**Kick-off: small six-axis robot arm with gripper, for training cells**

Technical colleges and small firms want to teach on a real industrial arm that can later tend a machine. We supply the arm and its gripper. The controller cabinet and the cell are other projects. Plan for 4,000 arms a year at a middle price.

**Work**
- Payload 8 kg, with its centre up to 100 mm ahead of the tool flange and 50 mm off its axis. Reach 727 mm to the wrist centre.
- Speeds of at least 400°/s swivel, 350 shoulder, 450 elbow, 500 roll, 500 bend and 900 flange twist.
- Travel of the bare arm: swivel ±150°, bend ±120°, twist ±320°.
- Repeatability 0.03 mm.
- The gripper takes parts of up to 1.5 kg, 40 to 65 mm wide.
- The arm holds its pose when power fails.

**Place**
- At most 40 kg with the gripper, so that two people can lift it in.
- At most 220 mm wide and 300 mm deep on the bed plate, sockets included.
- Arm sealed to IP67, gripper excepted. Two shifts a day at 0 to 40 °C.

**Fixed interfaces**
- Bed plate: four M10 threads on a 160 mm square, and two 6 mm dowels 168 mm apart.
- Tool flange: ISO 9409-1-31.5-4-M5.
- Supply: 200 V three-phase, 1 kVA, and compressed air.
- Eight signal wires and two air lines must reach a point near the wrist for customers' own tools. Trainees must be able to see and re-plumb the gripper's hoses.

**Making**
We have a general machine and sheet-metal shop, a paint line and an assembly hall. Our suppliers cover casting of all usual kinds, forging, extrusion, plastics and rubber, gear cutting, heat treatment, electronics, and standard drive parts.

The designer's answer:

## What 8 kg at full stretch asks of each axis

The links are 345 mm (shoulder to elbow), 40 mm up and 340 mm forward to the wrist centre. The shoulder stands 40 mm ahead of the swivel axis. Reach is 40 + 345 + √(40² + 340²) = 727 mm. The flange lies 80 mm further.

With the load's centre turned as far forward as it goes, 187 mm from the wrist centre, the shoulder (L) carries 8 × 9.81 × 0.874 = 69 N m of payload. The arm's own estimated masses add (10.6 × 0.15 + 2.9 × 0.35 + 3.6 × 0.54 + 1.2 × 0.71) × 9.81 = 53 N m. The bend axis sees its load at √(180² + 50²) = 187 mm, or 15 N m.

Available torque is motor torque × belt ratio × 50 × 0.8, capped by the reducer.

| Axis | Holds, N m | Motor | Belt | Rated / peak, N m | Speed, °/s | Motor rpm |
|---|---|---|---|---|---|---|
| S swivel | 0 | 400 W | 24:40 | 85 / 281 | 455 | 6,320 |
| L shoulder | 122 | 600 W | 24:48 | 140 / 281 | 385 | 6,420 |
| U elbow | 53 | 400 W | 20:31 | 72 / 127 | 520 | 6,720 |
| R roll | 15 | 100 W | 24:36 | 19 / 44 | 550 | 6,880 |
| B bend | 15 | 100 W | 24:36 | 19 / 44 | 550 | 6,880 |
| T twist | 4 | 100 W | 24:20 | 10 / 23 | 1000 | 6,940 |

The L reducer's flange must hold a stalled motor's 535 N m. Its sixteen M5 screws slip at 16 × 7 kN × 0.15 × 0.0515 m = 865 N m. The ten M6 at its output are the weaker joint, and slip at 10 × 14 kN × 0.15 × 0.029 m = 609 N m. The S reducer's output bearing is ordered for 580 N m of tilt, against an estimated 400.

## Four choices that set the arm's shape

| Question | Taken | Rejected | Why it loses |
|---|---|---|---|
| How is the lower arm held? | Forks: reducer left, bearing right | One-sided arm | The swivel's 281 N m would tilt a single bearing. The shoulder fork takes it on two, 98 mm apart, at 2.9 kN each |
| Where do the L and U motors go? | Across the lower arm, with belts | In line with the reducers | The 148 mm L motor would reach over 230 mm from the arm's centre. With belts the covers end at 110 |
| Where does the T motor go? | In the forearm, driving through mitre gears | In the wrist, in line | It adds 84 mm: 8 × 9.81 × 0.264 = 20.7 N m, over B's 19 |
| Which reducer? | Strain wave | Planetary, 3 arcmin | That backlash moves the wrist centre 0.63 mm |

The T belt runs to a shaft on the bend axis, so the controller must turn the T motor along with B. The T reducer's input turns at no more than 8,333 rpm, under its 8,500 limit, but with both axes at full speed the T motor reaches (8,333 + 92) × 20 / 24 = 7,021 rpm, just over the 7,000 planned for the motors, so the controller must cap the two speeds together. At the brief's 900 and 500°/s together it turns at 6,319 rpm.

## Forks that do not strain themselves

Only the reducer locates each forked joint sideways. The far bearing's outer ring floats on a wave washer pressed from 3 to 1.5 mm. The lower arm's four bores are finished in one clamping, which keeps each pair in line and the two axes parallel.

## Wires inside, gripper hoses outside

The L and U reducers have solid input shafts, so the harness uses the other side of each fork. It rises through the S reducer's 36 mm bore, the shoulder pivot (52), the elbow pivot (33) and the R reducer (19). Acetal tubes, which turn with the slow output flanges, keep it off the two spinning hollow shafts. It is tied on both sides of each joint that it passes, and no wire enters the wrist. Sockets on top of the forearm give customers their eight wires and two air lines.

The gripper's hoses stay in view, sleeved from the mast to the tool plate, and have push-in fittings at both ends for re-plumbing. A mast and tip reaching 172 mm from an upright plate carry them forward. A 260 mm bow then serves B, and a 280 mm loop serves T.

## Pieces, materials and processes

| Pieces | Material | Process | What it asks of the shape |
|---|---|---|---|
| Base, turret, lower arm, elbow housing, forearm, wrist body | A356 | Sand cast with cores, milled | 1.2° draft, 2 mm stock, openings for core prints |
| Arm, forearm and elbow covers | A380 | Die cast | 3° draft, 2.5 mm wall |
| Motor plates | 6061-T6 | Laser cut, left bare to pass heat | Slots for belt tension |
| Pivot stubs, cross shaft | C45 | Turned | Round |
| Trunnion, far bearing's holder | 7075-T6 | Turned | Round |
| Tool flange | Stainless 303 | Turned, then milled and drilled from both faces | Head pockets milled, as a drill would run off into the bore |
| Pulleys | 6061-T6 | Turned, teeth milled | One side open |
| Cable tubes | Acetal | Moulded | Taper |
| Swivel seal sleeve | Stainless 420 | Turned, hardened, ground | Grinding stock |
| Gaskets | Foam, nitrile | Steel-rule die | Flat |

The main bodies are hollow, and all but the wrist body have rooms wider than their mouths. Sand cores form these; the steel slides of a die could not be drawn out. The covers are open shells that leave a die straight, which suits 4,000 sets a year.

Motors with brake and absolute encoder, reducers, belts, bearings, seals, mitre gears, sockets and the gripper are bought. The gripper is pneumatic, with 45 N a finger. On rubber pads at friction 0.8 it holds 72 N, against the 15 N weight of a 1.5 kg part. But with the arm stretched and swivelling at 455°/s, that part pulls outward with 1.5 × 7.94² × 0.883 = 84 N.

## Keeping water out and motion in bounds

A lip seal closes the reducer side of each joint. Flat lids sit on nitrile and die-cast covers on foam, with metal feet that set the squeeze and earth the cover. A pin stops the swivel at 171.5° each way, and a rubber pad stops the shoulder forward at 147°.

## Building and servicing it

1. Hang the S reducer in the turret, lower it onto the base and screw it from below. Add the S motor.
2. Slide the lower arm over the turret's barrel. Push the L reducer in from the left and the pivot in last from the right. Join the elbow in the same way.
3. Fit the L and U motors, the forearm and the R motor, then the wrist with its reducers and the B and T motors. Slots tension the belts. A shim picked from 0.3 to 0.6 mm sets the mitre gears' backlash.
4. Thread and plug the harness, close the covers and set the joint zeros with a pin gauge.

The L, U, B and T belts are reached by taking off a side cover. The harness passes through the S and R belts, so it must be drawn back to change them. I accept that in return for internal wiring.

## Check against the brief

| Target | Verdict |
|---|---|
| 8 kg, offset as given | Met on holding torque; tightest at L, 122 of 140 N m. To be tested on the R and T reducers' output bearings, which alone carry about 44 and 10 N m of tilt |
| Reach 727 mm | Met |
| Speeds | Met: 455, 385, 520, 550, 550, 1000°/s |
| Travel | Met bare: ±170, ±135, ±360°. The tool plate's corner, 84 mm off axis, holds B to 105° at the worst twist |
| Repeatability 0.03 mm | To be tested |
| Gripper | Width met: 34 to 74 mm opening. Grip missed at full swivel speed, 72 N against 84: it needs a stronger gripper, or lower speeds set in the controller while the gripper is on, for shoulder and elbow too, as these two swinging together pull harder still |
| Holds pose without power | To be tested: every motor has a brake; L's must hold 122 / 100 = 1.2 N m |
| 40 kg | Met: about 33.3 kg by estimate |
| 220 × 300 mm | Met: about 194 × 270 |
| IP67 | Missed at three bearings, the rest to be tested. The right-hand bearings of L, U and B rely on their own seals and a sliding outer ring, which water can creep past. Each must get a lip seal between it and the fork's gap, and that may widen the joint |
| Two shifts, 0 to 40 °C | To be tested with a heat run. The reducers' life has still to be worked out, and the harness tested for repeated twisting |
| Bed plate, wires, air | Met: bolt holes on a 160 mm square, dowel holes 168 mm apart, air and wires ending 180 and 204 mm behind the wrist centre; the gripper uses both air lines, so they are free for another tool only once it is taken off |
| Tool flange | Met: the 40 mm rim, the 20 mm centre bore, the four M5 threads and the dowel hole follow the standard. The T reducer's screw heads stand on a 20 mm circle. Of the flange's 13 mm, 4 lie under the heads and 3 beside them, which leaves 6 for the bore. The heads' pockets cut its wall into six lands of 4.4 mm, which centre the tool. A 12 mm bore would clear the pockets, but is 8 mm too small for a standard tool's pilot. Our tool plate carries its own pilot and dowel, so nothing stands proud of the flange when it is off |
| 1 kVA | To be tested: motor ratings add up to 1.7 kW, so the cycle's average decides |
| 4,000 a year, middle price | Not costed |

Other weak spots:
- Only the swivel, and the shoulder going forward, have mechanical stops. All other travel limits rely on the controller. A control fault could swing the arm into a trainee, so the shoulder going back and the elbow both ways must get fixed stops too. These, the swivel's pin and the shoulder's pad must all be worked out for a full-speed impact with 8 kg on the flange.
- With the swivel past 120°, I limit the shoulder to 135° in the controller, to clear the connector box.
- With the upright plate on, I limit the elbow in the controller to 172° backward, and to 24° forward when roll turns the plate underneath.
- At the far ends of bend and twist the gripper hoses bend tighter than the 15 mm radius they should have. A kinked or split hose can drop the part, so with the gripper on the controller must hold B and T to closer limits, to be found by trial.

The model that follows still shows the arm without the added stops and the three lip seals. Please hold its release until both are in and the present pin and pad are known to be strong enough. The hose limits must be set, and the grip at speed settled, before the gripper first runs.

design.py (build123d, millimetres) builds the pieces and their assembly, and ends with product, the parts list, where each made piece names the folder of its shop programs. Its other words: bodies: what moves as one, the first standing still; joins: how the copies of a body hold; joints: a tree, each at 0 in the pose drawn; stops: copies that meet at the end of a range; couples: gears, screws, belts and cables; order: each copy with the way it comes from, and how far; show: about six seconds of the product at work; stands: false if it is held, hung or bolted down; mounted: what a wall, door or bench holds; part_of: the larger machine; yearly: how many are made in a year; spec: the ratings, loads, sizes and flows of such a product; drives: what moves each axis; tools: tool points with their payload; harnesses: wires and cables with their ends, holds and runs, cut to length. Part 1 of 4:

FILE: design.py
"""Six-axis industrial arm, 8 kg payload and 727 reach, with a parallel gripper and its hose mast.

The arm faces -y. Its axes are S (swivel), L (shoulder), U (elbow), R (roll), B (bend) and T (twist).
Each has a servo motor with brake and encoder, a toothed belt and a strain wave gear.
The gears of L, U and B stand on the left (-x); the harness and the T belt run on the right.
"""

from collections import defaultdict, namedtuple
from functools import cache, reduce
from math import acos, atan2, cos, degrees, hypot, log, pi, radians, sin, sqrt, tan

from build123d import *


# ---------------------------------------------------------------- axes
SHOULDER_HEIGHT, SHOULDER_AHEAD = 330, 40
LOWER_LENGTH, ELBOW_OFFSET, FORE_LENGTH, WRIST_LENGTH = 345, 40, 340, 80
POSE = dict(S=0, L=-21, U=4, R=0, B=107, T=120)  # L, U and B count forward and down
# The ranges are the bare arm's. The cell's equipment needs closer limits in its controller: on B for the tool plate,
# and for the upright plate U to 172 backward, or to 24 forward while R turns that plate underneath.
# With S past 120 either way, the controller holds L within 135, to clear the connector box.
RANGE = dict(S=(-170, 170), L=(-65, 145), U=(-190, 70), R=(-190, 190), B=(-135, 135), T=(-360, 360))
SPEED = dict(S=455, L=385, U=520, R=550, B=550, T=1000)
PAYLOAD = 8

# ---------------------------------------------------------------- shop sizes
STOCK, WALL, CAST_DRAFT, PRINT = 2, 4.5, tan(radians(1.2)), 25  # sand castings; PRINT: length of core prints
SHELL, DIE_DRAFT = 2.5, tan(radians(3))  # die-cast covers
GASKET = 1  # nitrile, under flat lids; the screws squeeze it to 0.8; drawn as cut
FOAM = 1.5  # closed-cell foam, under the die-cast covers; their feet leave it GASKET thick, which takes 0.4 N for each mm of rim
Sheet = namedtuple("Sheet", "thick radius")  # bent sheet, with the inside radius of its bend
LEAD, FIT, RUN = 0.5, 0.02, 0.04  # lead-in chamfer; play on the radius of a pilot, and of what turns
EDGE_BREAK = 0.3  # on the castings' milled edges that a hand meets; they are drawn sharp
PRESS, SLIP = 0.01, 0.02  # on the diameter: interference of a bearing's fixed ring, play of its floating ring
FLOAT, WAVE_HEIGHT = 1.5, 3  # room for the wave washer behind a floating ring; its free height
WAVE = {"6812": (0.5, 4), "6808": (0.5, 4), "6805": (0.4, 3)}  # the washer's thickness and waves, by bearing
HOME_PIN = (3, 4)
LOCK_WASHER = (4.3, 8, 0.8)  # serrated, for the earth screws
POINT = tan(radians(20))  # the cone of a 140 degree drill
PITCH = {3: 0.5, 4: 0.7, 5: 0.8, 6: 1, 8: 1.25, 10: 1.5}
CLEAR = {3: 3.4, 4: 4.5, 5: 5.5, 6: 6.6}
HEAD = {3: 5.5, 4: 7, 5: 8.5, 6: 10, 10: 16}
KEY = {3: 2.5, 4: 3, 5: 4, 6: 5, 10: 8}

# ---------------------------------------------------------------- drives
Bolts = namedtuple("Bolts", "count circle size start arc empty", defaults=[360, ()])  # empty: places without a screw, where the L belt passes
# The gear units are built to order round catalogue cups and cams of the long, high-torque type; the rigid ring's teeth are cut in the housing.
# All are 50:1 and run in grease. Input rpm at top speed, and the size's limit: S 3792 and L 3208 (4800), U 4333 (5600), R and B 4583 (7300), T 8333 (8500).
# S, L and U have a plugged grease inlet and outlet; R, B and T are greased for life.
# On each face a pilot centres the gear and the screws' friction carries its torque. At each inner screw circle, and in the L and U flanges,
# one dowel in the link clocks the gear and backs the screws; it stands in a radial slot of the gear, so it cannot fight the pilot.
# Slip torques in N m at friction 0.15, and what the stalled motor gives: L flange 865 (7 kN a screw) and output 609 (14 kN), 535; U flange 346 (3 kN), 276; S 648 (9 kN) and 781 (7 kN), 296.
# The U and T outputs hold 222 (10 kN) and 33 (3.7 kN) against peaks of 127 and 23; in a stall their dowels take the rest, 2.9 and 0.4 kN.
# Cup gears: z = 0 is the face under the flange, the input shaft points to +z, the output face lies at -length.
# cup: diameter, length with its boss, width of the teeth; cover: diameter, top; pilot: diameter, height
Cup = namedtuple("Cup", "size ratio flange thick outer body length output disc inner pilot cup cover frame shoulder grams ports", defaults=[None])
CUP = dict(
    L=Cup(32, 50, 112, 3.5, Bolts(18, 103, 5, -76, empty=(2, 16)), 94, 56.5, 72, 14, Bolts(10, 58, 6, 0), (30, 3), (81, 42, 14), (112, 3.5), 60, 4.5, (830, 310, 510, 610), Bolts(2, 87, 4, 15)),
    U=Cup(25, 50, 83, 10, Bolts(20, 77, 3, 0), 70, 33, 50, 10, Bolts(8, 37, 5, 0), (22, 3), (63, 34, 10), (70, 13.5), 60, 14.5, (360, 140, 200, 280), Bolts(2, 60, 4, -13)),
    B=Cup(17, 50, 61, 4, Bolts(6, 55.5, 3, 0), 49, 23, 40, 6, Bolts(6, 32, 4, 157.5, 270), (25, 1.5), (42, 26.5, 6.5), (48, 9), 40, 9.5, (125, 26, 90, 72)),
    T=Cup(14, 50, 61, 4, Bolts(6, 55.5, 3, 30), 43, 17, 29, 7, Bolts(6, 20, 3, 30), (11, 2), (35, 23.5, 6), (46, 14), 40, 23.5, (180, 38, 58, 57)),
)
CUP_BOSS, CUP_GAP = 2.5, 0.5  # the cup's boss lies in the output disc; room round the cup's ends
DOWEL, DOWEL_PROUD, DOWEL_SLOT = {3: 6, 4: 8, 5: 10, 6: 10}, 3, (0.02, 0.5)  # length by diameter; how far it stands out; the slot's play across, and each way along
FLANGE_DOWELS = dict(L=6, U=4)  # diameters; these gears are clocked to the lower arm as well
CUP_PLUG = 3  # length of a grease plug
# Hollow gears: z = 0 is the circular spline's face, the output flange ends at +length, the shaft at -tail.
Hat = namedtuple("Hat", "size ratio flange thick outer body length inner cup shaft bore tail grams")
HAT = dict(
    S=Hat(32, 50, 134, 22, Bolts(12, 124, 5, 15), 110, 52, Bolts(10, 96, 5, -3), 81, 45, 36, 31, (1400, 720, 680, 760)),  # its 106 race is ordered for 580 N m of tilt; the arm puts up to 400 on it
    R=Hat(17, 50, 80, 16, Bolts(8, 73, 3, 22.5), 62, 44, Bolts(8, 54, 3, 22.5), 43, 25, 19, 21, (450, 190, 230, 200)),
)
# Motors: z = 0 is the flange's face, the shaft points to +z. At the axes' top speeds they turn at up to 7000 rpm.
# They are the maker's own short robot type. plate: thickness of what they are screwed to; reach: from the flange to the pulley
Frame = namedtuple("Frame", "side corner pilot bolts shaft collar plate reach key end_screw magnet bearing brake encoder")
FRAME = {
    60: Frame(60, 4, 50, Bolts(4, 70, 5, 45), 14, 17, 6, 10, 5, 5, 32, (35, 8), 36, 20),
    40: Frame(40, 2, 30, Bolts(2, 46, 4, 45), 8, 10, 5, 7, 2, 3, 20, (19, 5), 22, 16),
}
LARGE, SMALL = FRAME[60], FRAME[40]
Motor = namedtuple("Motor", "frame stator torque belt grams")  # belt: the width that its shaft is made for
MOTOR = {600: Motor(60, 92, 1.91, 12, (1160, 400)), 400: Motor(60, 70, 1.27, 9, (820, 280)), 100: Motor(40, 46, 0.32, 6, (300, 85))}
WATTS = dict(S=400, L=600, U=400, R=100, B=100, T=100)
BELT = {axis: MOTOR[watts].belt for axis, watts in WATTS.items()} | dict(S=MOTOR[600].belt)  # S shares its belt's width and its motor's pulley with L
TENSION, BELT_PLAY = 1.5, 1  # travel in the slots, each way; a belt's play between its flanges
GEAR_LIMIT = dict(S=(140, 281), L=(140, 281), U=(72, 127), R=(34, 44), B=(34, 44), T=(10, 23))  # N m, mean and peak
EFFICIENCY, OVERLOAD = 0.8, 3.5
Tooth = namedtuple("Tooth", "under depth root tip back")  # grooves of HTD 5M and 3M; root and tip are radii
TOOTH, FLARE = {5: Tooth(0.57, 2.16, 1.56, 0.48, 1.7), 3: Tooth(0.38, 1.28, 0.91, 0.26, 1.2)}, radians(7)
Stage = namedtuple("Stage", "pitch motor gear")  # at the rated torque and at the peak the L belt pulls 92 and 184 N, the S belt 67 and 221 N
STAGE = dict(S=Stage(5, 24, 40), L=Stage(5, 24, 48), U=Stage(5, 20, 31), R=Stage(3, 24, 36), B=Stage(3, 24, 36), T=Stage(3, 24, 20))
RIM, RIM_OVER = 1, 2  # a pulley's flange: thickness, and height over the teeth
HUB = dict(S=(57, 12, 4), R=(34, 9, 3))  # pulleys on hollow shafts: hub diameter, length, set screw
SHAFT_FLAT = 0.5
CAP = {60: (40, 2.5, 2), 40: (26, 1, 1.5)}  # pulley caps: diameter, thickness, spigot
MITRE_TEETH, MITRE_FACE, MITRE_HUB, MITRE_BACK, MITRE_SPIRAL = 20, 4.3, 16, 21.5, 35  # module 1; lengths from the apex
MITRE_PIN, MITRE_PIN_AT, MITRE_LEAD = 2.5, 16, 110
BEARING = {"6812": (60, 78, 10), "6808": (40, 52, 7), "6805": (25, 37, 7), "688": (8, 16, 5)}
SEAL = dict(S=(130, 145, 6), L=(94, 106, 7), U=(70, 80, 6), R=(80, 88, 5), B=(49, 57, 4), T=(40, 47, 4))
S_SPIGOT, SLEEVE_PRESS = 124, 0.08  # the S seal runs on a hardened, ground sleeve, pressed on this spigot of the base; its interference

# ---------------------------------------------------------------- base
BASE_ROWS = [(-2, 97, 10), (39, 94, 17), (80, 91, 29), (121, 88, 47), (162, 84, 64), (202, 79, 78)]  # z, half width, corner
BASE_TOP = 200
BASE_WALL, BASE_DECK, BASE_BOSS = 9, (198, 206), 208
HAUNCH = (57, 73, 7)  # it takes the arm's tilting moment from the deck into the wall: radii, depth
FOOT_SQUARE, FOOT_HOLE, FOOT_HEIGHT, SCALLOP, SCALLOP_AT = 160, 12, 18, 32, 92
ANCHOR_LENGTH, ANCHOR_WASHER = 35, 2  # M10 into the cell's bed plate
FOOT_DOWEL, FOOT_DOWEL_AT = 6, 84
SOLE, HATCH, HATCH_RIM, HATCH_DEPTH, HATCH_COVER = 13, (-57, 57, -58, 90), 12, 7.5, 2  # opening under the base
BOX_HALF, BOX_BACK, BOX_TOP, BOX_WALL = 52, 140, 188, 8  # connector box
WINDOW, PANEL, PANEL_SCREW = (-34, 34, 22, 162), (-47, 47, 10, 174), 40.5
RATING, RATING_AT = (66, 76, 0.8), 62  # rating plate: width, height, thickness; height of its middle
PLUG_X, PLUG_Y, PLUG_Z, PLUG_DEPTH = 25, -84, (191, 176), 16  # grease outlet and inlet of the S gear
GREASE_Y, GREASE_WAY, GREASE_RIB = (-53, -35), 4, 170  # where their ways rise through the deck, beside the gear and under it; the underside of their rib
S_STOP, S_STOP_Y, S_STOP_STUD = (12, 13), 89, (10, 16)  # the turret's dog meets this pin at 171.5 degrees each way
S_HOOD, S_BAY = (-25, 25, 55, 99, 18), (49, 195)  # a hood on the box carries that pin, over the bay (diameter, top) of the motor's pulley
S_MOTOR_Y, S_MOTOR_Z, S_EAR, S_HOLE = 56, 165, (39, 49), 69  # the ears (x, y) of the motor's plate; the deck's hole for the gear's pulley
BRACKET_REACH, BRACKET_TONGUE, BRACKET_WIDTH, BRACKET_SHEET = 29, 32, 12, Sheet(4, 4)  # cable brackets and rail
BASE_RIB_X, BASE_RIB_Y, BASE_RIB_Z, EARTH_Y = -2.4, -37, 78, -49  # the rib lies between the ways to two of the S gear's screws

# ---------------------------------------------------------------- turret
SEAM, BARREL_R, BARREL_HALF = 1, 62, 69.5
NECK_ROWS = [(199, 79, -80, 80), (225, 78, -79, 80), (251, 75, -78, 77), (277, 68, -76, 64), (303, 64, -72, 46), (330, 58, -60, 16)]  # z, half width, front, back
TURRET_WALL, DECK, GEAR_WALL, SPIGOT = 7, 8, 7, 2
DOG, DOG_Z = (14, 93, 12), 208  # the swivel's stop dog: width, reach, height
PAD_Z, PAD_Y, PAD = 230, 81, (24, 5)  # the shoulder's stop pad
LUGS, LUG = [(1, -155), (-1, 52)], (12, 12, 67)  # on the barrel's ends: side, angle from the back; width, length, reach
TIE_POST = (8, 26, 0, 26)  # diameter, height, x, y
PORT, PORT_AT, PORT_LEAN, PORT_BOLTS = (48, 74), (57, 291), 55, Bolts(4, 61, 4, 45)  # hand hole to the tie and the earth screw: bore, pad
TURRET_EARTH = (12, 4, -22)  # from the hand hole

# ---------------------------------------------------------------- lower arm; outlines are circles (y, z, radius) joined by tangents
ARM_LINE = [(0, 0, 64), (-520, 150, 600), (0, LOWER_LENGTH, 48), (-209, 175, -200)]
ARM_HALF, ARM_COVER, ARM_COVER_EDGE = 88, (20.5, 15.5), 17  # cover height at the shoulder and at the elbow
CHEEK_GAP = 3  # from a barrel's milled end to the cast cheek, which may stray by 1.5
LOWER_WINDOW = [(-72, -72, 22), (108, -72, 22), (108, 104, 22), (60, 108, -12), (-2, 108, -12), (-62, 135, 22)]  # its front slope lands flat on the stop pad at 147 degrees
UPPER_WINDOW = [(-56, 226, 22), (2, 225, -12), (60, 225, -12), (108, 226, 22), (108, 402, 22), (-56, 402, 22)]
WINDOW_BLEND, WINDOW_EDGE = 24, 4  # radii: into the cheeks, and of the windows' rounded edges
ARM_WALL, ARM_BOSS = 5.5, 20
ARM_SCREWS = [(-35, 57), (-2, 166), (-29, 300), (65, 57), (72, 166), (53, 300)]
ARM_SEAT, STUB_SEAT = dict(L=82, U=72), dict(L=79.5, U=72)  # of the gears and of the stubs
ARM_MOTOR_X, ARM_MOTOR_Y, ARM_MOTOR_Z = -76.5, 34, dict(L=134.5, U=197.9)  # each stands about 3 from the nearest raw face, for its tensioning and the casting's stray
ARM_BED, ARM_BAY = (3.5, 64.5, 78, 252), (101, 233)  # the motors' plate lies on this milled bed, above and below their bay
ARM_CLAMPS = [(14, 92), (34, 92), (58, 92), (22, 241), (56, 241)]  # its screws, clear of the belts
RAIL_PADS, RAIL_PAD_LENGTH, ARM_EARTH = [(16, 96), (16, 238)], 30, (46, 96)
Stub = namedtuple("Stub", "bearing shoulder pilot flange bore bolts")
STUB = dict(L=Stub("6812", 65, 80, 99, 52, Bolts(4, 90, 4, 30)), U=Stub("6808", 43.5, 54, 73, 33, Bolts(4, 64, 4, 60)))
STUB_FLANGE, RAIL = 4, (10, 22, 62, 284)

# ---------------------------------------------------------------- elbow housing
ELBOW_R, ELBOW_HALF, ELBOW_FRONT, ELBOW_BACK, ELBOW_CAP = 47, 62, -78, 50, 31
U_HOME = 45  # angle of the home holes from the back
HEAD_ROWS = [(-80, 47.5, -9, 89, 2), (-47, 50, -17, 96, 2.4), (-14, 49, -23, 98, 2.7), (19, 46, -25, 94, 2.9), (52, 42, -24, 85, 3)]  # y, half width, bottom, top, fullness
R_WALL, R_HOLE, R_BED, R_MOTOR_AT = (-37, -30), 41, -14, (4, 7.7)  # the motor (x, z) stands clear of the U gear's screws
R_RIB, R_CLAMP = [(21.5, 35, 35, 45, 3), (29.5, 35.5, 25, 53, 2.5)], 26  # a T-shaped rib on each side of the R pulley beds the motor's plate; x of its screws
R_BEDS = [(-31.6, -17, 20, 58, 7.2), (20, 36, 20, 58, 7.2)]  # what is milled off the ribs; on the left it keeps off the U gear's wall
POST_Y, BRACKET_POST, BRACKET_SPACER, ELBOW_EARTH = -22, (0, 73), 30, (-15, 74)
CAP_SCREWS = [(-28, 66), (28, 66), (-30.5, 0), (30.5, 0)]

# ---------------------------------------------------------------- forearm
FORE_LINE = [(-FORE_LENGTH, 0, 36), (-243, -14, 35), (-185, -14, 35), (-146, 0, 30), (-185, 14, 35), (-243, 14, 35)]
FORE_HALF, FORE_CROWN, FORE_COVER, FORE_COVER_EDGE = 45, 2.5, (15.5, 13.5), 22  # cover height at the elbow and at the wrist; it clears the pulleys' caps by 1.8
COLLAR_LINE = [(0, -75), (48, -77), (48, -98), (44, -113), (43, -170), (0, -170)]  # radius, y
COLLAR_WALL, COLLAR_HOLE = 9, 20
FORK_HALF, FORK_ROOT, FORK_SEAT = 35.5, -256, 36
FORE_SCREWS = [(y, side * z) for y, z in ((-319, 31.5), (-250, 40.5), (-130, 14)) for side in (1, -1)]
FORE_BOSS, FORE_BOSS_DEPTH, FORE_BOSS_REACH = 9, 11, 13  # under the covers' screws; the rear ones run back into the wall
FORE_DIMPLES = [(-318, 10), (-318, -10)]
HUMP = (-172, -84, 53, 27)  # equipment pad: front, back, top, half width
FORE_MOTOR_X, FORE_MOTOR_Y, FORE_MOTOR_Z = 38.5, -215, 21.5
FORE_PADS = [(-249, 21.5), (-184, 36)]
FORE_POST = (8, 22, -162, 3)  # diameter, x, y, top of the post that the harness is tied to
FORE_EARTH = (-160, 28)  # y, z of the earth screw, under the left cover
AIR_OUT, USER_OUT, MAST_FOOT = [(-13, -160), (13, -160)], (0, -136), [(-12, -100), (12, -100)]

# ---------------------------------------------------------------- wrist; depths count from the B axis toward the flange
WRIST_R, WRIST_HALF, WRIST_GAP, CROWN = 35, 28, 1, (26, 37)
NOSE_R, NOSE_FROM, NOSE_TO, NOSE_SEAT, NOSE_FLUTE = 33, 50, 75, 7, 6.5
THROAT_LINE = [(0, 0), (27.5, 0), (27.5, -36), (NOSE_R, -42), (NOSE_R, -53), (0, -53)]
NIP, T_NECK, T_WAY = 0.3, 21, 22.5  # the T gear's flange stands proud of its seat, so that the nose clamps it
SHIM = 0.5  # under the trunnion, picked from 0.3 to 0.6 to set the mitre gears' backlash
TRUNNION, TRUNNION_BOLTS, JOURNAL = (46, MITRE_BACK, 24.5), Bolts(4, 39.5, 3, 45), (31, 39)  # flange diameter, from, to
# The pulley's end screw draws mitre gear, inner rings, spacers and pulley tight on the cross shaft. The spacer between the bearings is picked
# from steps of 0.02 to be CROSS_PLAY longer than the trunnion's web, so neither the pin's hole nor the bearings' widths enter the end play.
SPACER, CROSS_PLAY = (8.1, 10.5, 7), 0.04  # bore, outside, length
FLANGE_D, FLANGE_BORE, FLANGE_DOWEL, FLANGE_BOLTS = 40, 20, 5, Bolts(4, 31.5, 5, 45)  # ISO 9409-1-31.5-4-M5
FLANGE_SEAT, FLANGE_BORE_DEPTH = 4, 6  # metal under the heads of the gear's screws; the bore ends level with their tops
Clip = namedtuple("Clip", "bore thick width reach spacer")  # reach: from the screw to the loop's middle
CLIP, CLIP_AT, CLIP_TURN = Clip(6.6, 1, 8, 10, 5), (19, -31, -12), -5  # it holds the tool's hoses between B and T, and passes through the fork

# ---------------------------------------------------------------- tool and hose mast
TOOL_PLATE, TOOL_CORNER, TOOL_THICK = (-42, 42, -73, 36), 2, 12
GRIPPER, GRIPPER_Y, GRIPPER_BOLTS, GRIPPER_GRIP = (122, 50, 30), 3, (72, 40), 23
JAW, JAW_AT, JAW_STROKE = (24, 20, 4), 25, (-12, 8)
FINGER = (24, 28, 46, 6)  # foot, width, length, thickness
FINGER_PAD = (30, 26, 2)  # 45 N a finger on rubber holds about 70 N, so this gripper takes parts to 2 kg
GRIPPER_PORTS = [(-56, -12), (-56, 12)]
GUIDE_END = (20, 12, 3)  # the jaws' guideway shows as a notch in each end of the body: width, height, depth
MOUNT, MOUNT_AT, MOUNT_TURN, MOUNT_SCREW = (8, 16, 3.5), (-35, 30), 168, 7  # the hoses are tied behind the nose, and wind round it
UPRIGHT, UPRIGHT_Y, UPRIGHT_CORNER, UPRIGHT_LEG = (100, 154), -76, 15, 38  # width, top
UPRIGHT_SHEET, UPRIGHT_TAB = Sheet(5, 6.5), 44  # 110 MPa at the foot under 100 N on the mast's tip
MAST_Z, MAST, MAST_TIP, TIP_SOCKET = 131, (12, 153), (16, 22), 3
HOSE_HOLES, HOSE_HOLE = [(-20, 134), (-20, 84)], 12

# ---------------------------------------------------------------- connector plate and junction board (x, z)
POWER_AT, POWER_CUT, POWER_BOLTS, POWER_PINS = (-14, 68), (35, 82), (32, 103), (6, 6, 4, 10)  # heavy-duty size 16 B
ENCODER_AT, USER_AT, AIR_AT, PANEL_EARTH = (22, 100), (22, 77), [(22, 57), (22, 42)], (18, 29)
BOARD_AT, BOARD, BOARD_HOLES, BOARD_LIFT = (0, 136), (62, 44, 1.6), (54, 20), 10
PANEL_THICK, USER_THREAD, AIR_THREAD = 4, (16, 1.5), (10, 1)


# ================================================================ places
UP, DOWN, LEFT, RIGHT, FRONT, BACK = (0, 0, 1), (0, 0, -1), (-1, 0, 0), (1, 0, 0), (0, -1, 0), (0, 1, 0)
ON_FLOOR = (Align.CENTER, Align.CENTER, Align.MIN)
HANGING = (Align.CENTER, Align.CENTER, Align.MAX)
FLIP = Rot(180, 0, 0)


def at(x, y, z, out=UP):
    """A place on a face that looks toward out."""
    return Plane((x, y, z), BACK if out[0] else RIGHT, out).location


def lift(places, z):
    return [place * Pos(0, 0, z) for place in places]


def ring(place, bolts):
    """The places of a screw circle."""
    return [place * Rot(0, 0, bolts.start + bolts.arc * k / bolts.count) * Pos(bolts.circle / 2, 0) for k in range(bolts.count) if k not in bolts.empty]


def beneath(places, depth=0.0):
    """The same places seen from the other side of a wall."""
    return [place * Pos(0, 0, -depth) * FLIP for place in places]


def between(place, bolts, circle):
    """The place on a circle halfway between the first two screws."""
    return place * Rot(0, 0, bolts.start + bolts.arc / bolts.count / 2) * Pos(circle / 2, 0)


def inner_dowel(place, gear):
    return between(place, gear.inner, gear.inner.circle)


def flange_dowel(place, axis):
    return between(place, CUP[axis].outer, CUP[axis].flange - FLANGE_DOWELS[axis] - 1)


LOWER = Pos(0, -SHOULDER_AHEAD, SHOULDER_HEIGHT) * Rot(POSE["L"], 0, 0)
ELBOW = LOWER * Pos(0, 0, LOWER_LENGTH) * Rot(POSE["U"], 0, 0)
FORE = ELBOW * Pos(0, 0, ELBOW_OFFSET)
WRIST = FORE * Pos(0, -FORE_LENGTH, 0) * Rot(POSE["B"] - 90, 0, 0)
TOOL = WRIST * Pos(0, 0, -WRIST_LENGTH)
SIDE = at(0, 0, 0, RIGHT)  # side views are drawn here: (y, z), with height along x


# ================================================================ outlines and skins
def contour(circles, inset=0.0):
    """The outline that runs anticlockwise round circles (u, v, radius), like a belt. A negative radius is a hollow."""
    circles = [(Vector(u, v), r - inset) for u, v, r in circles]
    pairs = list(zip(circles, circles[1:] + circles[:1]))
    normals = [atan2((b - a).Y, (b - a).X) - acos((r - s) / (b - a).length) for (a, r), (b, s) in pairs]
    edges = []
    for k, ((a, r), (b, s)) in enumerate(pairs):
        first, last = normals[k - 1], normals[k]
        turn = (last - first) % (2 * pi) if r > 0 else -((first - last) % (2 * pi))
        rays = [Vector(cos(t), sin(t)) for t in (first, first + turn / 2, last)]
        edges += [Edge.make_three_point_arc(*(a + ray * r for ray in rays)), Edge.make_line(a + rays[2] * r, b + rays[2] * s)]
    return Wire(edges)


def corners(u0, u1, v0, v1, r):
    """The circles of a rounded rectangle."""
    return [(u0 + r, v0 + r, r), (u1 - r, v0 + r, r), (u1 - r, v1 - r, r), (u0 + r, v1 - r, r)]


def oval(half, low, high, fullness=2, inset=0.0):
    """A section that falls away from the parting at u = 0 by the draft. Fullness 2 is an ellipse, 4 nearly square."""
    half, tall, middle = half - inset, (high - low) / 2 - inset, (high + low) / 2
    edges = []
    for side in (1, -1):
        points = []
        for k in range(13):
            u, v = abs(sin(k * pi / 12)), -cos(k * pi / 12)
            r = (u**fullness + abs(v) ** fullness) ** (-1 / fullness)
            points.append(Vector(side * half * u * r, middle + side * (tall - CAST_DRAFT * half * u * r) * v * r))
        ways = [Vector(side * way, side * CAST_DRAFT) * (points[1] - points[0]).length for way in (1, -1)]
        edges.append(Edge.make_spline(points, ways, parameters=list(range(13)), scale=False))
    return Wire(edges)


def skin(*bands):
    """One solid from bands of sections. Each band is a smooth loft, and begins with the section that ends the one before."""
    caps = [Face(bands[0][0]), Face(bands[-1][-1])]
    solid = Solid(Shell([*caps, *(face for band in bands for face in Shell.make_loft(band).faces())]))
    return solid.fix()


def levels(circles, *rows):
    """Sections of a side outline at rows of (x, inset)."""
    return [SIDE * Pos(0, 0, x) * contour(circles, inset) for x, inset in rows]


def drafted(circles, half, inset=0.0, past=0.0, slope=CAST_DRAFT):
    """A side outline, true at x = +-half, run through both sides with draft from the parting."""
    left, middle, right = levels(circles, (-half - past, inset + past * slope), (0, inset - half * slope), (half + past, inset + past * slope))
    return skin([left, middle], [middle, right])


def opening(circles, half, blend, grow=0.0):
    """The gap of a fork, with draft, and blends into its cheeks."""
    arc = [(half - blend + (blend + grow) * sin(t), blend - (blend + grow) * cos(t)) for t in map(radians, range(0, 76, 15))]
    arc[-1] = (half + grow, arc[-1][1])
    right, left = levels(circles, *arc), levels(circles, *[(-x, inset) for x, inset in arc[::-1]])
    middle = levels(circles, (0, -grow - (half - blend) * CAST_DRAFT))
    return skin(left, left[-1:] + middle, middle + right[:1], right)


def dome(section, height, edge, wall=0.0, fall=0.0):
    """A cover on z = 0, rounded over edge; section(inset) is its outline. Its height drops by fall for each mm of y.
    With wall: the room under it."""
    height, edge, sections = height - wall, edge - wall, []
    for t in map(radians, range(0, 81, 10)):
        rise, run = sin(t) / sin(radians(80)), (1 - cos(t)) / (1 - cos(radians(80)))
        inset = wall + (edge - height * DIE_DRAFT) * run + height * DIE_DRAFT * rise
        sections.append(Pos(0, 0, height * rise) * Rot(-degrees(fall * rise), 0, 0) * section(inset))
    return skin([Pos(0, 0, -1) * section(wall - DIE_DRAFT), sections[0]], sections) if wall else skin(sections)


def turned(profile, place=Location()):
    """The solid of a profile of (radius, z), turned about the z axis of place."""
    return place * Solid.revolve(Face(Wire.make_polygon([(r, 0, z) for r, z in profile])), 360, Axis.Z)


def rod(place, d, z0, z1, taper=0.0):
    """A round boss along the z axis of place, d across at z0."""
    return turned([(0, z0), (d / 2, z0), (d / 2 - taper * abs(z1 - z0), z1), (0, z1)], place)


def block(x0, x1, y0, y1, z0, z1):
    return Solid.make_box(x1 - x0, y1 - y0, z1 - z0, Plane((x0, y0, z0)))


def tapered(circles, z0, z1, inset=0.0, slope=CAST_DRAFT):
    """An outline at z0 that narrows toward z1."""
    return skin([Pos(0, 0, z0) * contour(circles, inset), Pos(0, 0, z1) * contour(circles, inset + abs(z1 - z0) * slope)])


def barrel(place, r, half):
    """A joint's barrel with draft and stock."""
    end = r - (half + STOCK) * CAST_DRAFT
    return turned([(0, -half - STOCK), (end, -half - STOCK), (r, 0), (end, half + STOCK), (0, half + STOCK)], place * Rot(0, 0, 70))


def blended(first, second, radius):
    """Two solids as one, with a fillet where they meet."""
    both = first + second
    return both.solid().fillet(radius, new_edges(first, second, combined=both))


def broken(profile, *points):
    """A turning profile with a lead-in chamfer at the corners of these numbers."""
    result = []
    for k, corner in enumerate(profile):
        if k not in points:
            result.append(corner)
            continue
        for other in (profile[k - 1], profile[(k + 1) % len(profile)]):
            spot = Vector(corner) + (Vector(other) - Vector(corner)).normalized() * LEAD
            result.append((spot.X, spot.Y))
    return result


# ================================================================ machined features; each place lies on the finished face and looks out of it
class Seat(namedtuple("Seat", "place steps lead", defaults=[LEAD])):
    """A stepped bore of (diameter, depth), with a lead-in."""

    def solids(self):
        mouth = self.steps[0][0] / 2 + self.lead
        profile, top = [(0, STOCK + 1), (mouth, STOCK + 1), (mouth, 0)], -LEAD
        for d, depth in self.steps:
            profile += [(d / 2, top), (d / 2, -depth)]
            top = -depth
        return [turned(profile + [(0, top)], self.place)]


class Land(namedtuple("Land", "places d spigot high", defaults=[0, SPIGOT])):
    """A round face, milled flat, with or without a spigot left standing in its middle."""

    def solids(self):
        middle = [(self.spigot / 2, 0), (self.spigot / 2, self.high - LEAD), (self.spigot / 2 - LEAD, self.high), (0, self.high)] if self.spigot else [(0, 0)]
        return [turned([(0, self.high + STOCK + 1), (self.d / 2, self.high + STOCK + 1), (self.d / 2, 0), *middle], place) for place in self.places]


class Drilled(namedtuple("Drilled", "places d depth reamed blind", defaults=[False, False])):
    """Plain holes, drilled or reamed H7. A blind one is cut against the jig's depth stop."""

    def solids(self):
        r, pilot = self.d / 2, self.d / 2 - 0.1
        end = [(pilot, -self.depth), (pilot, -self.depth - 1), (0, -self.depth - 1 - POINT * pilot)] if self.reamed and not self.blind else [(0, -self.depth)]
        return [turned([(0, 0.1), (r, 0.1), (r, -self.depth), *end], place) for place in self.places]


class Tapped(namedtuple("Tapped", "places size depth through pitch", defaults=[False, None])):
    """Threaded holes; blind ones are drilled two pitches deeper."""

    def solids(self):
        pitch = self.pitch or PITCH[self.size]
        r, core, drilled = self.size / 2, (self.size - pitch) / 2, self.depth + 2 * pitch
        end = [(0, -self.depth)] if self.through else [(core, -self.depth), (core, -drilled), (0, -drilled - POINT * core)]
        return [turned([(0, 0.1), (r, 0.1), (r, -self.depth), *end], place) for place in self.places]


def home_hole(place):
    return Drilled([place], *HOME_PIN, reamed=True, blind=True)


def on_rim(x, centre, r, angle):
    """A place that looks away from an axis along x; angle counts from the back, upward."""
    return Pos(x, *centre) * Rot(angle, 0, 0) * at(0, r, 0, BACK)


def machine(*features):
    """Cuts the features out of the part that is being built."""
    for feature in features:
        add(feature.solids(), mode=Mode.SUBTRACT)


# ================================================================ where the drives sit
S_GEAR = at(0, 0, BASE_DECK[1])
L_GEAR = at(-ARM_SEAT["L"], 0, 0, LEFT)  # in the lower arm
U_GEAR = at(-ARM_SEAT["U"], 0, LOWER_LENGTH, LEFT)  # in the lower arm
R_GEAR = at(0, R_WALL[0], ELBOW_OFFSET, FRONT)  # in the elbow housing
B_GEAR = at(-FORK_SEAT, -FORE_LENGTH, 0, LEFT)  # in the forearm
T_GEAR = at(0, 0, -NOSE_FROM)  # in the wrist body


# ================================================================ base
FEET = [at(x * FOOT_SQUARE / 2, y * FOOT_SQUARE / 2, FOOT_HEIGHT) for x, y in ((-1, -1), (1, -1), (1, 1), (-1, 1))]
HATCH_LINE, WINDOW_LINE, PANEL_LINE = corners(*HATCH, 27), corners(*WINDOW, 10), corners(*PANEL, 6)
HATCH_HOLES = [(side * (HATCH[1] + HATCH_RIM / 2), y) for side in (-1, 1) for y in (-27, 16, 59)]
HATCH_HOLES += [(x, y) for x in (-28, 28) for y in (HATCH[2] - HATCH_RIM / 2, HATCH[3] + HATCH_RIM / 2)]
S_EARS = [at(side * S_EAR[0], S_EAR[1], S_MOTOR_Z + LARGE.plate, DOWN) for side in (-1, 1)]
PANEL_HOLES = [(side * PANEL_SCREW, z) for side in (-1, 1) for z in (26, 92, 158)]
RATING_PLACE = at(0, -94, RATING_AT, FRONT) * Rot(-4, 0, 0)
BASE_WORK = dict(
    top=Land([at(0, 0, BASE_TOP)], 2 * S_HOOD[3] + 6, S_SPIGOT, BASE_BOSS - BASE_TOP),
    gear=Seat(at(0, 0, BASE_BOSS), [(HAT["S"].body, SPIGOT), (S_HOLE, 13)]),
    feet=Land(FEET, 22),
    anchors=Drilled(FEET, FOOT_HOLE, FOOT_HEIGHT + STOCK),
    gear_screws=Drilled(ring(S_GEAR, HAT["S"].inner), CLEAR[5], 11),
    gear_heads=Land(beneath(ring(at(0, 0, BASE_DECK[0]), HAT["S"].inner)), 15, high=BASE_DECK[0] - GREASE_RIB),
    gear_dowel=Drilled([inner_dowel(S_GEAR, HAT["S"])], HAT["S"].inner.size, 11, True),
    motor_lands=Land(S_EARS, 22),
    motor=Tapped(S_EARS, 5, 11),
    rib=Land([at(BASE_RIB_X, y, BASE_RIB_Z, DOWN) for y in (BASE_RIB_Y, EARTH_Y + 3)], 18),
    earth=Tapped([at(BASE_RIB_X, EARTH_Y, BASE_RIB_Z, DOWN)], 4, 10.5, True),
    bracket=Tapped([at(BASE_RIB_X, BASE_RIB_Y, BASE_RIB_Z, DOWN)], 4, 10.5, True),
    hatch=Tapped([at(x, y, HATCH_DEPTH, DOWN) for x, y in HATCH_HOLES], 4, 6, True),
    dowels=Drilled([at(side * FOOT_DOWEL_AT, 0, 0, DOWN) for side in (-1, 1)], FOOT_DOWEL, 8, True),
    panel=Tapped([at(x, BOX_BACK, z, BACK) for x, z in PANEL_HOLES], 4, BOX_WALL + 1, True),
    plugs=Tapped([at(PLUG_X, PLUG_Y, z, FRONT) for z in PLUG_Z], 6, PLUG_DEPTH),
    stop=Tapped([at(0, S_STOP_Y, BASE_TOP)], S_STOP_STUD[0], 17, True),
    home=home_hole(at(-81, 0, BASE_TOP - 6, LEFT)),
)
GREASE_WAYS = [way for y, z in zip(GREASE_Y, PLUG_Z) for way in (Drilled([at(PLUG_X, PLUG_Y + PLUG_DEPTH, z, FRONT)], GREASE_WAY, y - PLUG_Y - PLUG_DEPTH + 2, blind=True),
                                                                  Drilled([at(PLUG_X, y, BASE_BOSS)], GREASE_WAY - 0.5, BASE_BOSS - z, blind=True))]


def base_sections(inset=0.0):
    return [Pos(0, 0, z) * contour(corners(-half, half, -half, half, r), inset) for z, half, r in BASE_ROWS]


def scallops(grow=0.0):
    """The hollows over the four anchor bolts."""
    r, floor = SCALLOP + grow, FOOT_HEIGHT + STOCK - 2 * grow
    profile = [(0, floor), (r - 3, floor), (r, floor + 3), (r + 4, BASE_TOP), (0, BASE_TOP)]
    return [turned(profile, Rot(0, 0, angle) * Pos(SCALLOP_AT, SCALLOP_AT)) for angle in range(0, 360, 90)]


@cache
def base_form():
    """The outside as cast: a square foot that narrows to a round neck, with the connector box behind."""
    with BuildPart() as form:
        add(skin(base_sections()))
        add(scallops(), mode=Mode.SUBTRACT)
        add(tapered(corners(-BOX_HALF - 4, BOX_HALF + 4, 20, BOX_BACK + 6, 8), -STOCK, BOX_TOP))
        add(rod(at(0, 0, 0), S_SPIGOT + 5, BASE_TOP, BASE_BOSS + STOCK, DIE_DRAFT))
        add(tapered(corners(*S_HOOD), BASE_TOP + STOCK - 0.5, BOX_TOP - 1, slope=-0.2))
        add(RATING_PLACE * tapered(corners(-RATING[0] / 2, RATING[0] / 2, -RATING_AT - 8, RATING[1] / 2, 2), 0, -4, -1, -1))  # the plate's pad runs down to the parting
        split(bisect_by=Plane.XY.offset(-STOCK))
    return form.part


@cache
def base_cores():
    (inner, outer, depth), roof = HAUNCH, BASE_DECK[0] - STOCK
    with BuildPart() as core:
        add(skin(base_sections(BASE_WALL)))
        add(scallops(BASE_WALL), mode=Mode.SUBTRACT)
        add(tapered(corners(WALL - BOX_HALF, BOX_HALF - WALL, 20, BOX_BACK - BOX_WALL, 3), 0, BOX_TOP - WALL, slope=0))
        add(turned([(0, SOLE), (200, SOLE), (200, roof - depth), (outer, roof - depth), (inner, roof), (0, roof)]), mode=Mode.INTERSECT)
        add(tapered(HATCH_LINE, SOLE + 1, -PRINT - 10, -0.3))
        add(rod(Pos(0, S_MOTOR_Y, 0), S_BAY[0], S_MOTOR_Z, S_BAY[1]))
        add([rod(place, 21, STOCK, -27, -CAST_DRAFT) for place in BASE_WORK["motor"].places], mode=Mode.SUBTRACT)
        add(tapered(corners(BASE_RIB_X - 6, BASE_RIB_X + 6, -100, BASE_RIB_Y + 6, 5.5), BASE_RIB_Z - STOCK, BASE_RIB_Z + 10, slope=0), mode=Mode.SUBTRACT)
        add(tapered(corners(PLUG_X - 5.5, PLUG_X + 5.5, -95, GREASE_Y[1] + 5.5, 5), GREASE_RIB, BASE_TOP, slope=0), mode=Mode.SUBTRACT)
    return [core.part]


def make_base():
    with BuildPart() as base:
        add(base_form())
        add(base_cores(), mode=Mode.SUBTRACT)
        add(block(-200, 200, -200, BOX_BACK, 0, 300), mode=Mode.INTERSECT)
        extrude(Face(contour(HATCH_LINE, -HATCH_RIM)), HATCH_DEPTH, UP, mode=Mode.SUBTRACT)
        extrude(at(0, BOX_BACK, 0, FRONT) * Face(contour(WINDOW_LINE)), BOX_WALL + 1, FRONT, mode=Mode.SUBTRACT)
        machine(*BASE_WORK.values(), *GREASE_WAYS)
    return base.part


# ================================================================ turret
def barrel_work(axis, centre, half):
    """What a barrel needs to carry a cup gear's output on the left and a pivot bearing on the right."""
    gear, (_, outside, width) = CUP[axis], BEARING[STUB[axis].bearing]
    wall = gear.length - ARM_SEAT[axis]
    output, inside = at(wall, *centre, LEFT), at(wall + GEAR_WALL, *centre, RIGHT)
    return dict(
        seal=Seat(at(-half, *centre, LEFT), [SEAL[axis][1:]]),
        output=Land([output], gear.body + 3),
        output_screws=Drilled(ring(output, gear.inner), CLEAR[gear.inner.size], GEAR_WALL + STOCK),
        output_dowel=Drilled([inner_dowel(output, gear)], gear.inner.size, GEAR_WALL + STOCK + 0.5, True),
        bearing=Seat(at(half, *centre, RIGHT), [(outside + SLIP, width + FLOAT), (outside - 4, width + 6)]),
        pilot=Seat(output, [(gear.pilot[0], GEAR_WALL + STOCK + 0.5)]),
        output_heads=Land(beneath(ring(output, gear.inner), GEAR_WALL), 14) if axis == "L" else Land([inside], gear.inner.circle + 10, high=0),  # the R motor's plate passes U's wall
    )


def barrel_cores(axis, centre, r, half, thick):
    """The pocket for the gear, and the room behind its wall with a print through the bearing's bore."""
    gear, (_, outside, width), place = CUP[axis], BEARING[STUB[axis].bearing], at(0, *centre, RIGHT) * Rot(0, 0, 70)
    wall, pocket, bore, hub = gear.length - ARM_SEAT[axis], SEAL[axis][1] / 2 - STOCK, outside / 2 - 2 - STOCK, outside / 2 + 5
    room, back, end = r - thick - 1, wall + GEAR_WALL + STOCK, half - 5
    return (
        turned([(0, wall - STOCK), (pocket - 2.5, wall - STOCK), (pocket, wall - 4.5), (pocket, -half - 1), (pocket - 1, -half - PRINT), (0, -half - PRINT)], place),
        turned([(0, back), (gear.inner.circle / 2 + gear.inner.size - 3, back), (gear.inner.circle / 2 + gear.inner.size + 2, back - 4), (room - 4, back - 4), (room, back), (room + 1, 0),
                (room, end - 3), (room - 3, end), (hub + 2, end), (hub, half - width - 5), (bore, half - width - 5), (bore - 1, half + PRINT), (0, half + PRINT)], place),
    )


SHOULDER = (-SHOULDER_AHEAD, SHOULDER_HEIGHT)
SKIRT = BASE_TOP + SEAM
S_OUTPUT = BASE_DECK[1] + HAT["S"].length
PORT_PLACE = Pos(0, *PORT_AT) * Rot(-PORT_LEAN, 0, 0)
TURRET_WORK = dict(
    **barrel_work("L", SHOULDER, BARREL_HALF),
    skirt=Seat(at(0, 0, SKIRT, DOWN), [SEAL["S"][1:]]),
    gear_room=Land([at(0, 0, S_OUTPUT - SPIGOT, DOWN)], HAT["S"].flange + 2, high=HAT["S"].thick),
    gear=Seat(at(0, 0, S_OUTPUT - SPIGOT, DOWN), [(HAT["S"].flange, SPIGOT), (HAT["S"].bore + 2, DECK + 3)], lead=0),  # the gear's own chamfer leads it in
    gear_screws=Tapped(ring(at(0, 0, S_OUTPUT, DOWN), HAT["S"].outer), HAT["S"].outer.size, DECK + 2),
    pad_land=Land([at(0, -PAD_Y, PAD_Z, FRONT)], PAD[0] + 6),
    pad=Tapped([at(0, -PAD_Y, PAD_Z, FRONT)], 5, 11, True),
    port=Land([PORT_PLACE], PORT[1] + 4),
    port_screws=Tapped(ring(PORT_PLACE, PORT_BOLTS), PORT_BOLTS.size, 8),
    earth_land=Land([PORT_PLACE * Pos(*TURRET_EARTH)], 14),
    earth=Tapped([PORT_PLACE * Pos(*TURRET_EARTH)], 4, 8.5),
    home_s=home_hole(at(-80, 0, SKIRT + 6, LEFT)),
    home_l=home_hole(on_rim(BARREL_HALF - LUG[1] / 2, SHOULDER, LUG[2] + 0.5, LUGS[0][1])),
)


def neck_sections(inset=0.0):
    return [Pos(0, 0, z) * oval(half, front, back, inset=inset) for z, half, front, back in NECK_ROWS]


def lug(side, angle, start, grow=0.0):
    """A lug from x = start to the raw end of the barrel."""
    outline = corners(BARREL_R - 6, LUG[2], -LUG[0] / 2, LUG[0] / 2, 2)
    return Pos(0, *SHOULDER) * Rot(angle, 0, 0) * SIDE * tapered(outline, side * (BARREL_HALF + STOCK - 0.5), side * start, -grow, -CAST_DRAFT)


@cache
def turret_form():
    """The outside as cast: a round neck that leans forward into the shoulder's barrel."""
    with BuildPart() as form:
        add(skin(neck_sections()))
        add(barrel(at(0, *SHOULDER, RIGHT), BARREL_R, BARREL_HALF))
        add(drafted(corners(-DOG[1], -70, DOG_Z - DOG[2] / 2, DOG_Z + DOG[2] / 2, 3), DOG[0] / 2, slope=DIE_DRAFT))
        add(turned([(0, 2.5), (PAD[0] / 2 + 1, 2), (PAD[0] / 2 + 2, -8), (0, -8)], TURRET_WORK["pad"].places[0]))
        add([lug(side, angle, BARREL_HALF - LUG[1]) for side, angle in LUGS])
        add(turned([(0, STOCK + 1), (PORT[1] / 2, STOCK), (PORT[1] / 2 + 3, -18), (0, -18)], PORT_PLACE * Rot(0, 0, 20)))
    return form.part


@cache
def turret_cores():
    pocket, room = barrel_cores("L", SHOULDER, BARREL_R, BARREL_HALF, TURRET_WALL)
    lip, foot = SEAL["S"][1] / 2 - STOCK, SKIRT - STOCK
    with BuildPart() as core:
        add(skin(neck_sections(TURRET_WALL)))
        add(block(-100, 100, -100, 100, SKIRT + 10, SHOULDER_HEIGHT - 8), mode=Mode.INTERSECT)
        add(turned([(0, -16), (PORT[0] / 2, -16), (PORT[0] / 2, PRINT), (0, PRINT + 1)], PORT_PLACE * Rot(0, 0, 20)))
        add(block(-100, 100, -100, 100, S_OUTPUT - SPIGOT, S_OUTPUT + DECK), mode=Mode.SUBTRACT)
        add(rod(at(0, *SHOULDER, RIGHT), 2 * BARREL_R - 4, -BARREL_HALF - 9, CUP["L"].length - ARM_SEAT["L"] + GEAR_WALL + 2), mode=Mode.SUBTRACT)
        add(rod(at(0, *SHOULDER, RIGHT), 100, 50, BARREL_HALF + 9), mode=Mode.SUBTRACT)
        add(room)
        add(turned([(0, foot - PRINT - 3), (86, foot - PRINT), (86, foot + 0.3), (lip, foot + 0.9), (lip, SKIRT + 12), (13, SKIRT + 12), (13, S_OUTPUT + DECK + 2), (0, S_OUTPUT + DECK + 2)]))
        add(rod(at(*TIE_POST[2:], S_OUTPUT + DECK), TIE_POST[0], TIE_POST[1], -1, -DIE_DRAFT), mode=Mode.SUBTRACT)
        add(rod(TURRET_WORK["earth"].places[0], 12, 1.5, -15), mode=Mode.SUBTRACT)
    return [core.part, pocket]


def make_turret():
    with BuildPart() as turret:
        add(turret_form())
        add(turret_cores(), mode=Mode.SUBTRACT)
        add(block(-200, 200, -200, 200, SKIRT, 500), mode=Mode.INTERSECT)
        machine(Land([TURRET_WORK[end].place for end in ("seal", "bearing")], 2 * BARREL_R), *TURRET_WORK.values())
    return turret.part


# ================================================================ lower arm
PIVOT = dict(L=(0, BARREL_HALF), U=(LOWER_LENGTH, ELBOW_HALF))  # z, half width of what the fork holds
ARM_WINDOWS = dict(L=LOWER_WINDOW, U=UPPER_WINDOW)


def cheek_work(side):
    """Seats and threads of one side: gears on the left, pivot stubs on the right."""
    out, work = (side, 0, 0), {}
    for axis, (z, half) in PIVOT.items():
        seat = (ARM_SEAT if side < 0 else STUB_SEAT)[axis]
        place, through = at(side * seat, 0, z, out), seat - half - CHEEK_GAP + 0.5
        bore, bolts = (CUP[axis].body, CUP[axis].outer) if side < 0 else (STUB[axis].pilot, STUB[axis].bolts)
        work[f"{axis} land"] = Land([place], CUP[axis].flange + 1)
        work[f"{axis} bore"] = Seat(place, [(bore, through)])
        work[f"{axis} screws"] = Tapped(ring(place, bolts), bolts.size, through, True)
        if side < 0:
            work[f"{axis} dowel"] = Drilled([flange_dowel(place, axis)], FLANGE_DOWELS[axis], through, True)
    pads = [at(ARM_MOTOR_X, y, z, out) for y, z in ARM_CLAMPS] if side < 0 else [at(STUB_SEAT["L"], y, z, out) for y, z in (*RAIL_PADS, ARM_EARTH)]
    work |= {"pad_lands": Land(pads, 18)} if side > 0 else {}
    bosses = [at(side * ARM_HALF, y, z, out) for y, z in ARM_SCREWS]
    return dict(work, pads=Tapped(pads, 4, 9), cover=Tapped(bosses, 4, 8.5), clamping=Drilled(lift(bosses[1::3], STOCK), 4 - PITCH[4], ARM_BOSS + STOCK + 0.5))


ARM_WORK = {side: cheek_work(side) for side in (-1, 1)}
ARM_HOMES = [home_hole(on_rim(BARREL_HALF + CHEEK_GAP + WINDOW_EDGE + 2, (0, 0), ARM_LINE[0][2] + 1, LUGS[0][1])),
             home_hole(on_rim(-ELBOW_HALF - CHEEK_GAP - WINDOW_EDGE - 2, (0, LOWER_LENGTH), ARM_LINE[2][2] + 1, U_HOME))]
BED_LINE = corners(*ARM_BED, 8)


@cache
def lower_arm_form():
    return drafted(ARM_LINE, ARM_HALF, past=STOCK)


def fork_gaps(grow=0.0):
    return [opening(ARM_WINDOWS[axis], half + CHEEK_GAP, WINDOW_BLEND, grow) for axis, (_, half) in PIVOT.items()]


def forked(body, gap):
    """The body less a fork's gap, with the new edges rounded."""
    fork = body - gap
    return fork.solid().fillet(WINDOW_EDGE, new_edges(body, gap, combined=fork))

@cache
def lower_arm_core():
    """One core for both trays and the motor box between them."""
    with BuildPart() as core:
        add(drafted(ARM_LINE, ARM_HALF, ARM_WALL, PRINT))
        add(fork_gaps(WALL), mode=Mode.SUBTRACT)
        for work in ARM_WORK.values():
            add([rod(work[f"{axis} bore"].place, CUP[axis].flange - 1, 1.5, WALL - 1 - work[f"{axis} bore"].steps[0][1]) for axis in PIVOT], mode=Mode.SUBTRACT)
            add([rod(place, 10, STOCK - 0.5, -ARM_BOSS) for place in work["cover"].places], mode=Mode.SUBTRACT)
        add([rod(hole.places[0], hole.d + 8, 1.5, WALL - 1 - hole.depth) for hole in (ARM_WORK[-1][f"{axis} dowel"] for axis in PIVOT)], mode=Mode.SUBTRACT)
        add([rod(place, 9, 1.5, -RAIL_PAD_LENGTH) for place in ARM_WORK[1]["pads"].places], mode=Mode.SUBTRACT)
        add([block(ARM_MOTOR_X - 1.5, -46, ARM_BED[0] + 3, 100, *span) for span in ((ARM_BED[2] + 1, ARM_BAY[0]), (ARM_BAY[1], ARM_BED[3] - 1))], mode=Mode.SUBTRACT)
        for work in ARM_WORK.values():
            add([rod(work[f"{axis} bore"].place, work[f"{axis} bore"].steps[0][0] - 2 * STOCK, 3, 0.5 - work[f"{axis} bore"].steps[0][1]) for axis in PIVOT])
    return core.part


def make_lower_arm():
    with BuildPart() as arm:
        add(reduce(forked, fork_gaps(), lower_arm_form()))
        add(lower_arm_core(), mode=Mode.SUBTRACT)
        add(block(-ARM_HALF, ARM_HALF, -200, 200, -200, 500), mode=Mode.INTERSECT)
        extrude(Pos(ARM_MOTOR_X, 0, 0) * SIDE * Face(contour(BED_LINE)), ARM_HALF + ARM_MOTOR_X, LEFT, mode=Mode.SUBTRACT)
        machine(*ARM_WORK[-1].values(), *ARM_WORK[1].values(), *ARM_HOMES)
    return arm.part


# ================================================================ elbow housing
ELBOW_POST = at(BRACKET_POST[0], POST_Y, BRACKET_POST[1], BACK)
R_RIBS = [corners(*sorted((side * x0, side * x1)), *rest) for side in (-1, 1) for x0, x1, *rest in R_RIB]
ELBOW_WORK = dict(
    **barrel_work("U", (0, 0), ELBOW_HALF),
    nose=Seat(at(0, ELBOW_FRONT, ELBOW_OFFSET, FRONT), [SEAL["R"][1:], (HAT["R"].flange + 3, 19)]),
    gear=Seat(R_GEAR * Pos(0, 0, SPIGOT), [(HAT["R"].body, SPIGOT), (R_HOLE, 12)]),
    gear_screws=Drilled(ring(R_GEAR, HAT["R"].inner), CLEAR[3], 9),
    gear_heads=Land(ring(at(0, R_WALL[1], ELBOW_OFFSET, BACK), HAT["R"].inner), 8),
    gear_dowel=Drilled([inner_dowel(R_GEAR, HAT["R"])], HAT["R"].inner.size, 9, True),
    post_land=Land([ELBOW_POST], 12),
    post=Tapped([ELBOW_POST], 4, 9.5),
    earth=Tapped([at(ELBOW_EARTH[0], ELBOW_BACK, ELBOW_EARTH[1], BACK)], 4, 8.5),
    motor=Tapped([at(side * R_CLAMP, R_BED, ELBOW_OFFSET, BACK) for side in (-1, 1)], 4, 11),
    cover=Tapped([at(x, ELBOW_BACK, z, BACK) for x, z in CAP_SCREWS], 3, 8),
    home_u=home_hole(on_rim(4.5 - ELBOW_HALF, (0, 0), ELBOW_R, U_HOME)),
    home_r=home_hole(at(49.5, ELBOW_FRONT + 9, ELBOW_OFFSET, RIGHT)),
)


def head_sections(inset=0.0):
    return [at(0, y, 0, FRONT) * oval(*row, inset) for y, *row in HEAD_ROWS]


@cache
def elbow_form():
    """The outside as cast: the barrel, and over it a head that is round at the front and deep at the back."""
    return blended(skin(head_sections()), barrel(SIDE * Rot(0, 0, 180), ELBOW_R, ELBOW_HALF), 8)


@cache
def elbow_cores():
    pocket, room = barrel_cores("U", (0, 0), ELBOW_R, ELBOW_HALF, WALL)
    mouth, bore, waist = R_WALL[0] - ELBOW_FRONT + STOCK, HAT["R"].flange / 2, HAT["R"].body / 2 + 6
    heads = CUP["U"].length - ARM_SEAT["U"] + GEAR_WALL
    with BuildPart() as core:
        add(skin(head_sections(WALL)))
        add(block(-100, 100, R_WALL[1] + 1.5, 100, -100, 200), mode=Mode.INTERSECT)
        add(rod(SIDE, 2 * ELBOW_R - 8, -ELBOW_HALF, heads - 1), mode=Mode.SUBTRACT)
        add(rod(SIDE, CUP["U"].body, -ELBOW_HALF, heads + STOCK), mode=Mode.SUBTRACT)  # a pad with stock under all of the U gear's output screws
        add(room)
        add(rod(R_GEAR, 2 * (waist + WALL), R_WALL[0] - R_WALL[1] - 1.5, 30), mode=Mode.SUBTRACT)
        add(rod(ELBOW_POST, 10, STOCK, R_WALL[1] - POST_Y, -CAST_DRAFT), mode=Mode.SUBTRACT)
        add(ELBOW_WORK["earth"].places[0] * tapered(corners(-4.5, 4.5, -9, 4.5, 4), 3, -12, slope=0), mode=Mode.SUBTRACT)
        add([at(0, R_BED, 0, FRONT) * tapered(rib, -1.5, R_BED - R_WALL[1], slope=-CAST_DRAFT) for rib in R_RIBS], mode=Mode.SUBTRACT)
        add([place * Rot(0, 0, 180 * (place.position.X < 0)) * tapered(corners(-4, 6.5, -4.5, 4.5, 4), 3, -11, slope=0) for place in ELBOW_WORK["cover"].places], mode=Mode.SUBTRACT)
        add(turned([(0, -12), (R_HOLE / 2 - STOCK, -12), (R_HOLE / 2 - STOCK, SPIGOT), (waist, SPIGOT), (bore + 3, 10), (bore + 3, 20), (bore, 23),
                    (bore, mouth - 0.8), (54, mouth - 0.3), (54, mouth + PRINT), (0, mouth + PRINT + 2)], R_GEAR))
        add(turned([(0, 0.4), (64, STOCK - 0.2), (64, PRINT), (0, PRINT + 2)], at(0, ELBOW_BACK, 30, BACK)))
    return [core.part, pocket]


def make_elbow_housing():
    with BuildPart() as elbow:
        add(elbow_form())
        add(elbow_cores(), mode=Mode.SUBTRACT)
        add(block(-ELBOW_HALF, ELBOW_HALF, ELBOW_FRONT, ELBOW_BACK, -100, 200), mode=Mode.INTERSECT)
        for bed in R_BEDS:
            extrude(at(0, R_BED, 0, FRONT) * Face(contour(corners(*bed))), ELBOW_BACK - R_BED, BACK, mode=Mode.SUBTRACT)
        machine(*ELBOW_WORK.values())
    return elbow.part


# ================================================================ forearm
COLLAR_FACE = ELBOW_FRONT - SEAM
FORK_LINE = [(-392, -56, 12), (-250, -66, 12), (FORK_ROOT + 16, -36, -16), (FORK_ROOT + 16, 36, -16), (-250, 66, 12), (-392, 56, 12)]


def fork_work(side):
    """Seats and threads of one side; the other is the same, turned half round the forearm's axis."""
    out = (side, 0, 0)
    place, through = at(side * FORK_SEAT, -FORE_LENGTH, 0, out), FORK_SEAT - WRIST_HALF - WRIST_GAP + 0.5
    pads = [at(side * FORE_MOTOR_X, y, side * z, out) for y, z in FORE_PADS]
    return dict(
        land=Land([place], CUP["B"].flange + 1),
        bore=Seat(place, [(CUP["B"].body, through + STOCK)]),
        inner=Land(beneath([place], FORK_SEAT - WRIST_HALF - WRIST_GAP), 2 * WRIST_R + 2, high=0),
        screws=Tapped(ring(place, CUP["B"].outer), 3, through, True),
        pad_lands=Land(pads, 18, high=FORE_HALF - FORE_MOTOR_X),
        pads=Tapped(pads, 4, 10),
        cover=Tapped([at(side * FORE_HALF, y, z, out) for y, z in FORE_SCREWS], 3, 7),
    )


FORK_WORK = {side: fork_work(side) for side in (-1, 1)}
FORE_WORK = dict(
    gear=Seat(at(0, COLLAR_FACE, 0, BACK), [(HAT["R"].flange, SPIGOT), (COLLAR_HOLE, COLLAR_WALL + 1)]),
    gear_screws=Tapped(ring(at(0, COLLAR_FACE - SPIGOT, 0, BACK), HAT["R"].outer), 3, COLLAR_WALL - 1, True),
    air=Tapped([at(x, y, HUMP[2]) for x, y in AIR_OUT], AIR_THREAD[0], 9, True, AIR_THREAD[1]),
    user=Tapped([at(*USER_OUT, HUMP[2])], USER_THREAD[0], 9, True, USER_THREAD[1]),
    upright=Tapped([at(x, y, HUMP[2]) for x, y in MAST_FOOT], 5, 9, True),
    earth_land=Land([at(-FORE_MOTOR_X, *FORE_EARTH, LEFT)], 12),
    earth=Tapped([at(-FORE_MOTOR_X, *FORE_EARTH, LEFT)], 4, 8.5),
    home_r=home_hole(at(COLLAR_LINE[1][0] + 1, COLLAR_FACE - COLLAR_WALL / 2, 0, RIGHT)),
    home_b=home_hole(on_rim(-WRIST_HALF - WRIST_GAP - 3.5, (-FORE_LENGTH, 0), WRIST_R + 1, 180)),  # B is gauged with the flange down
)
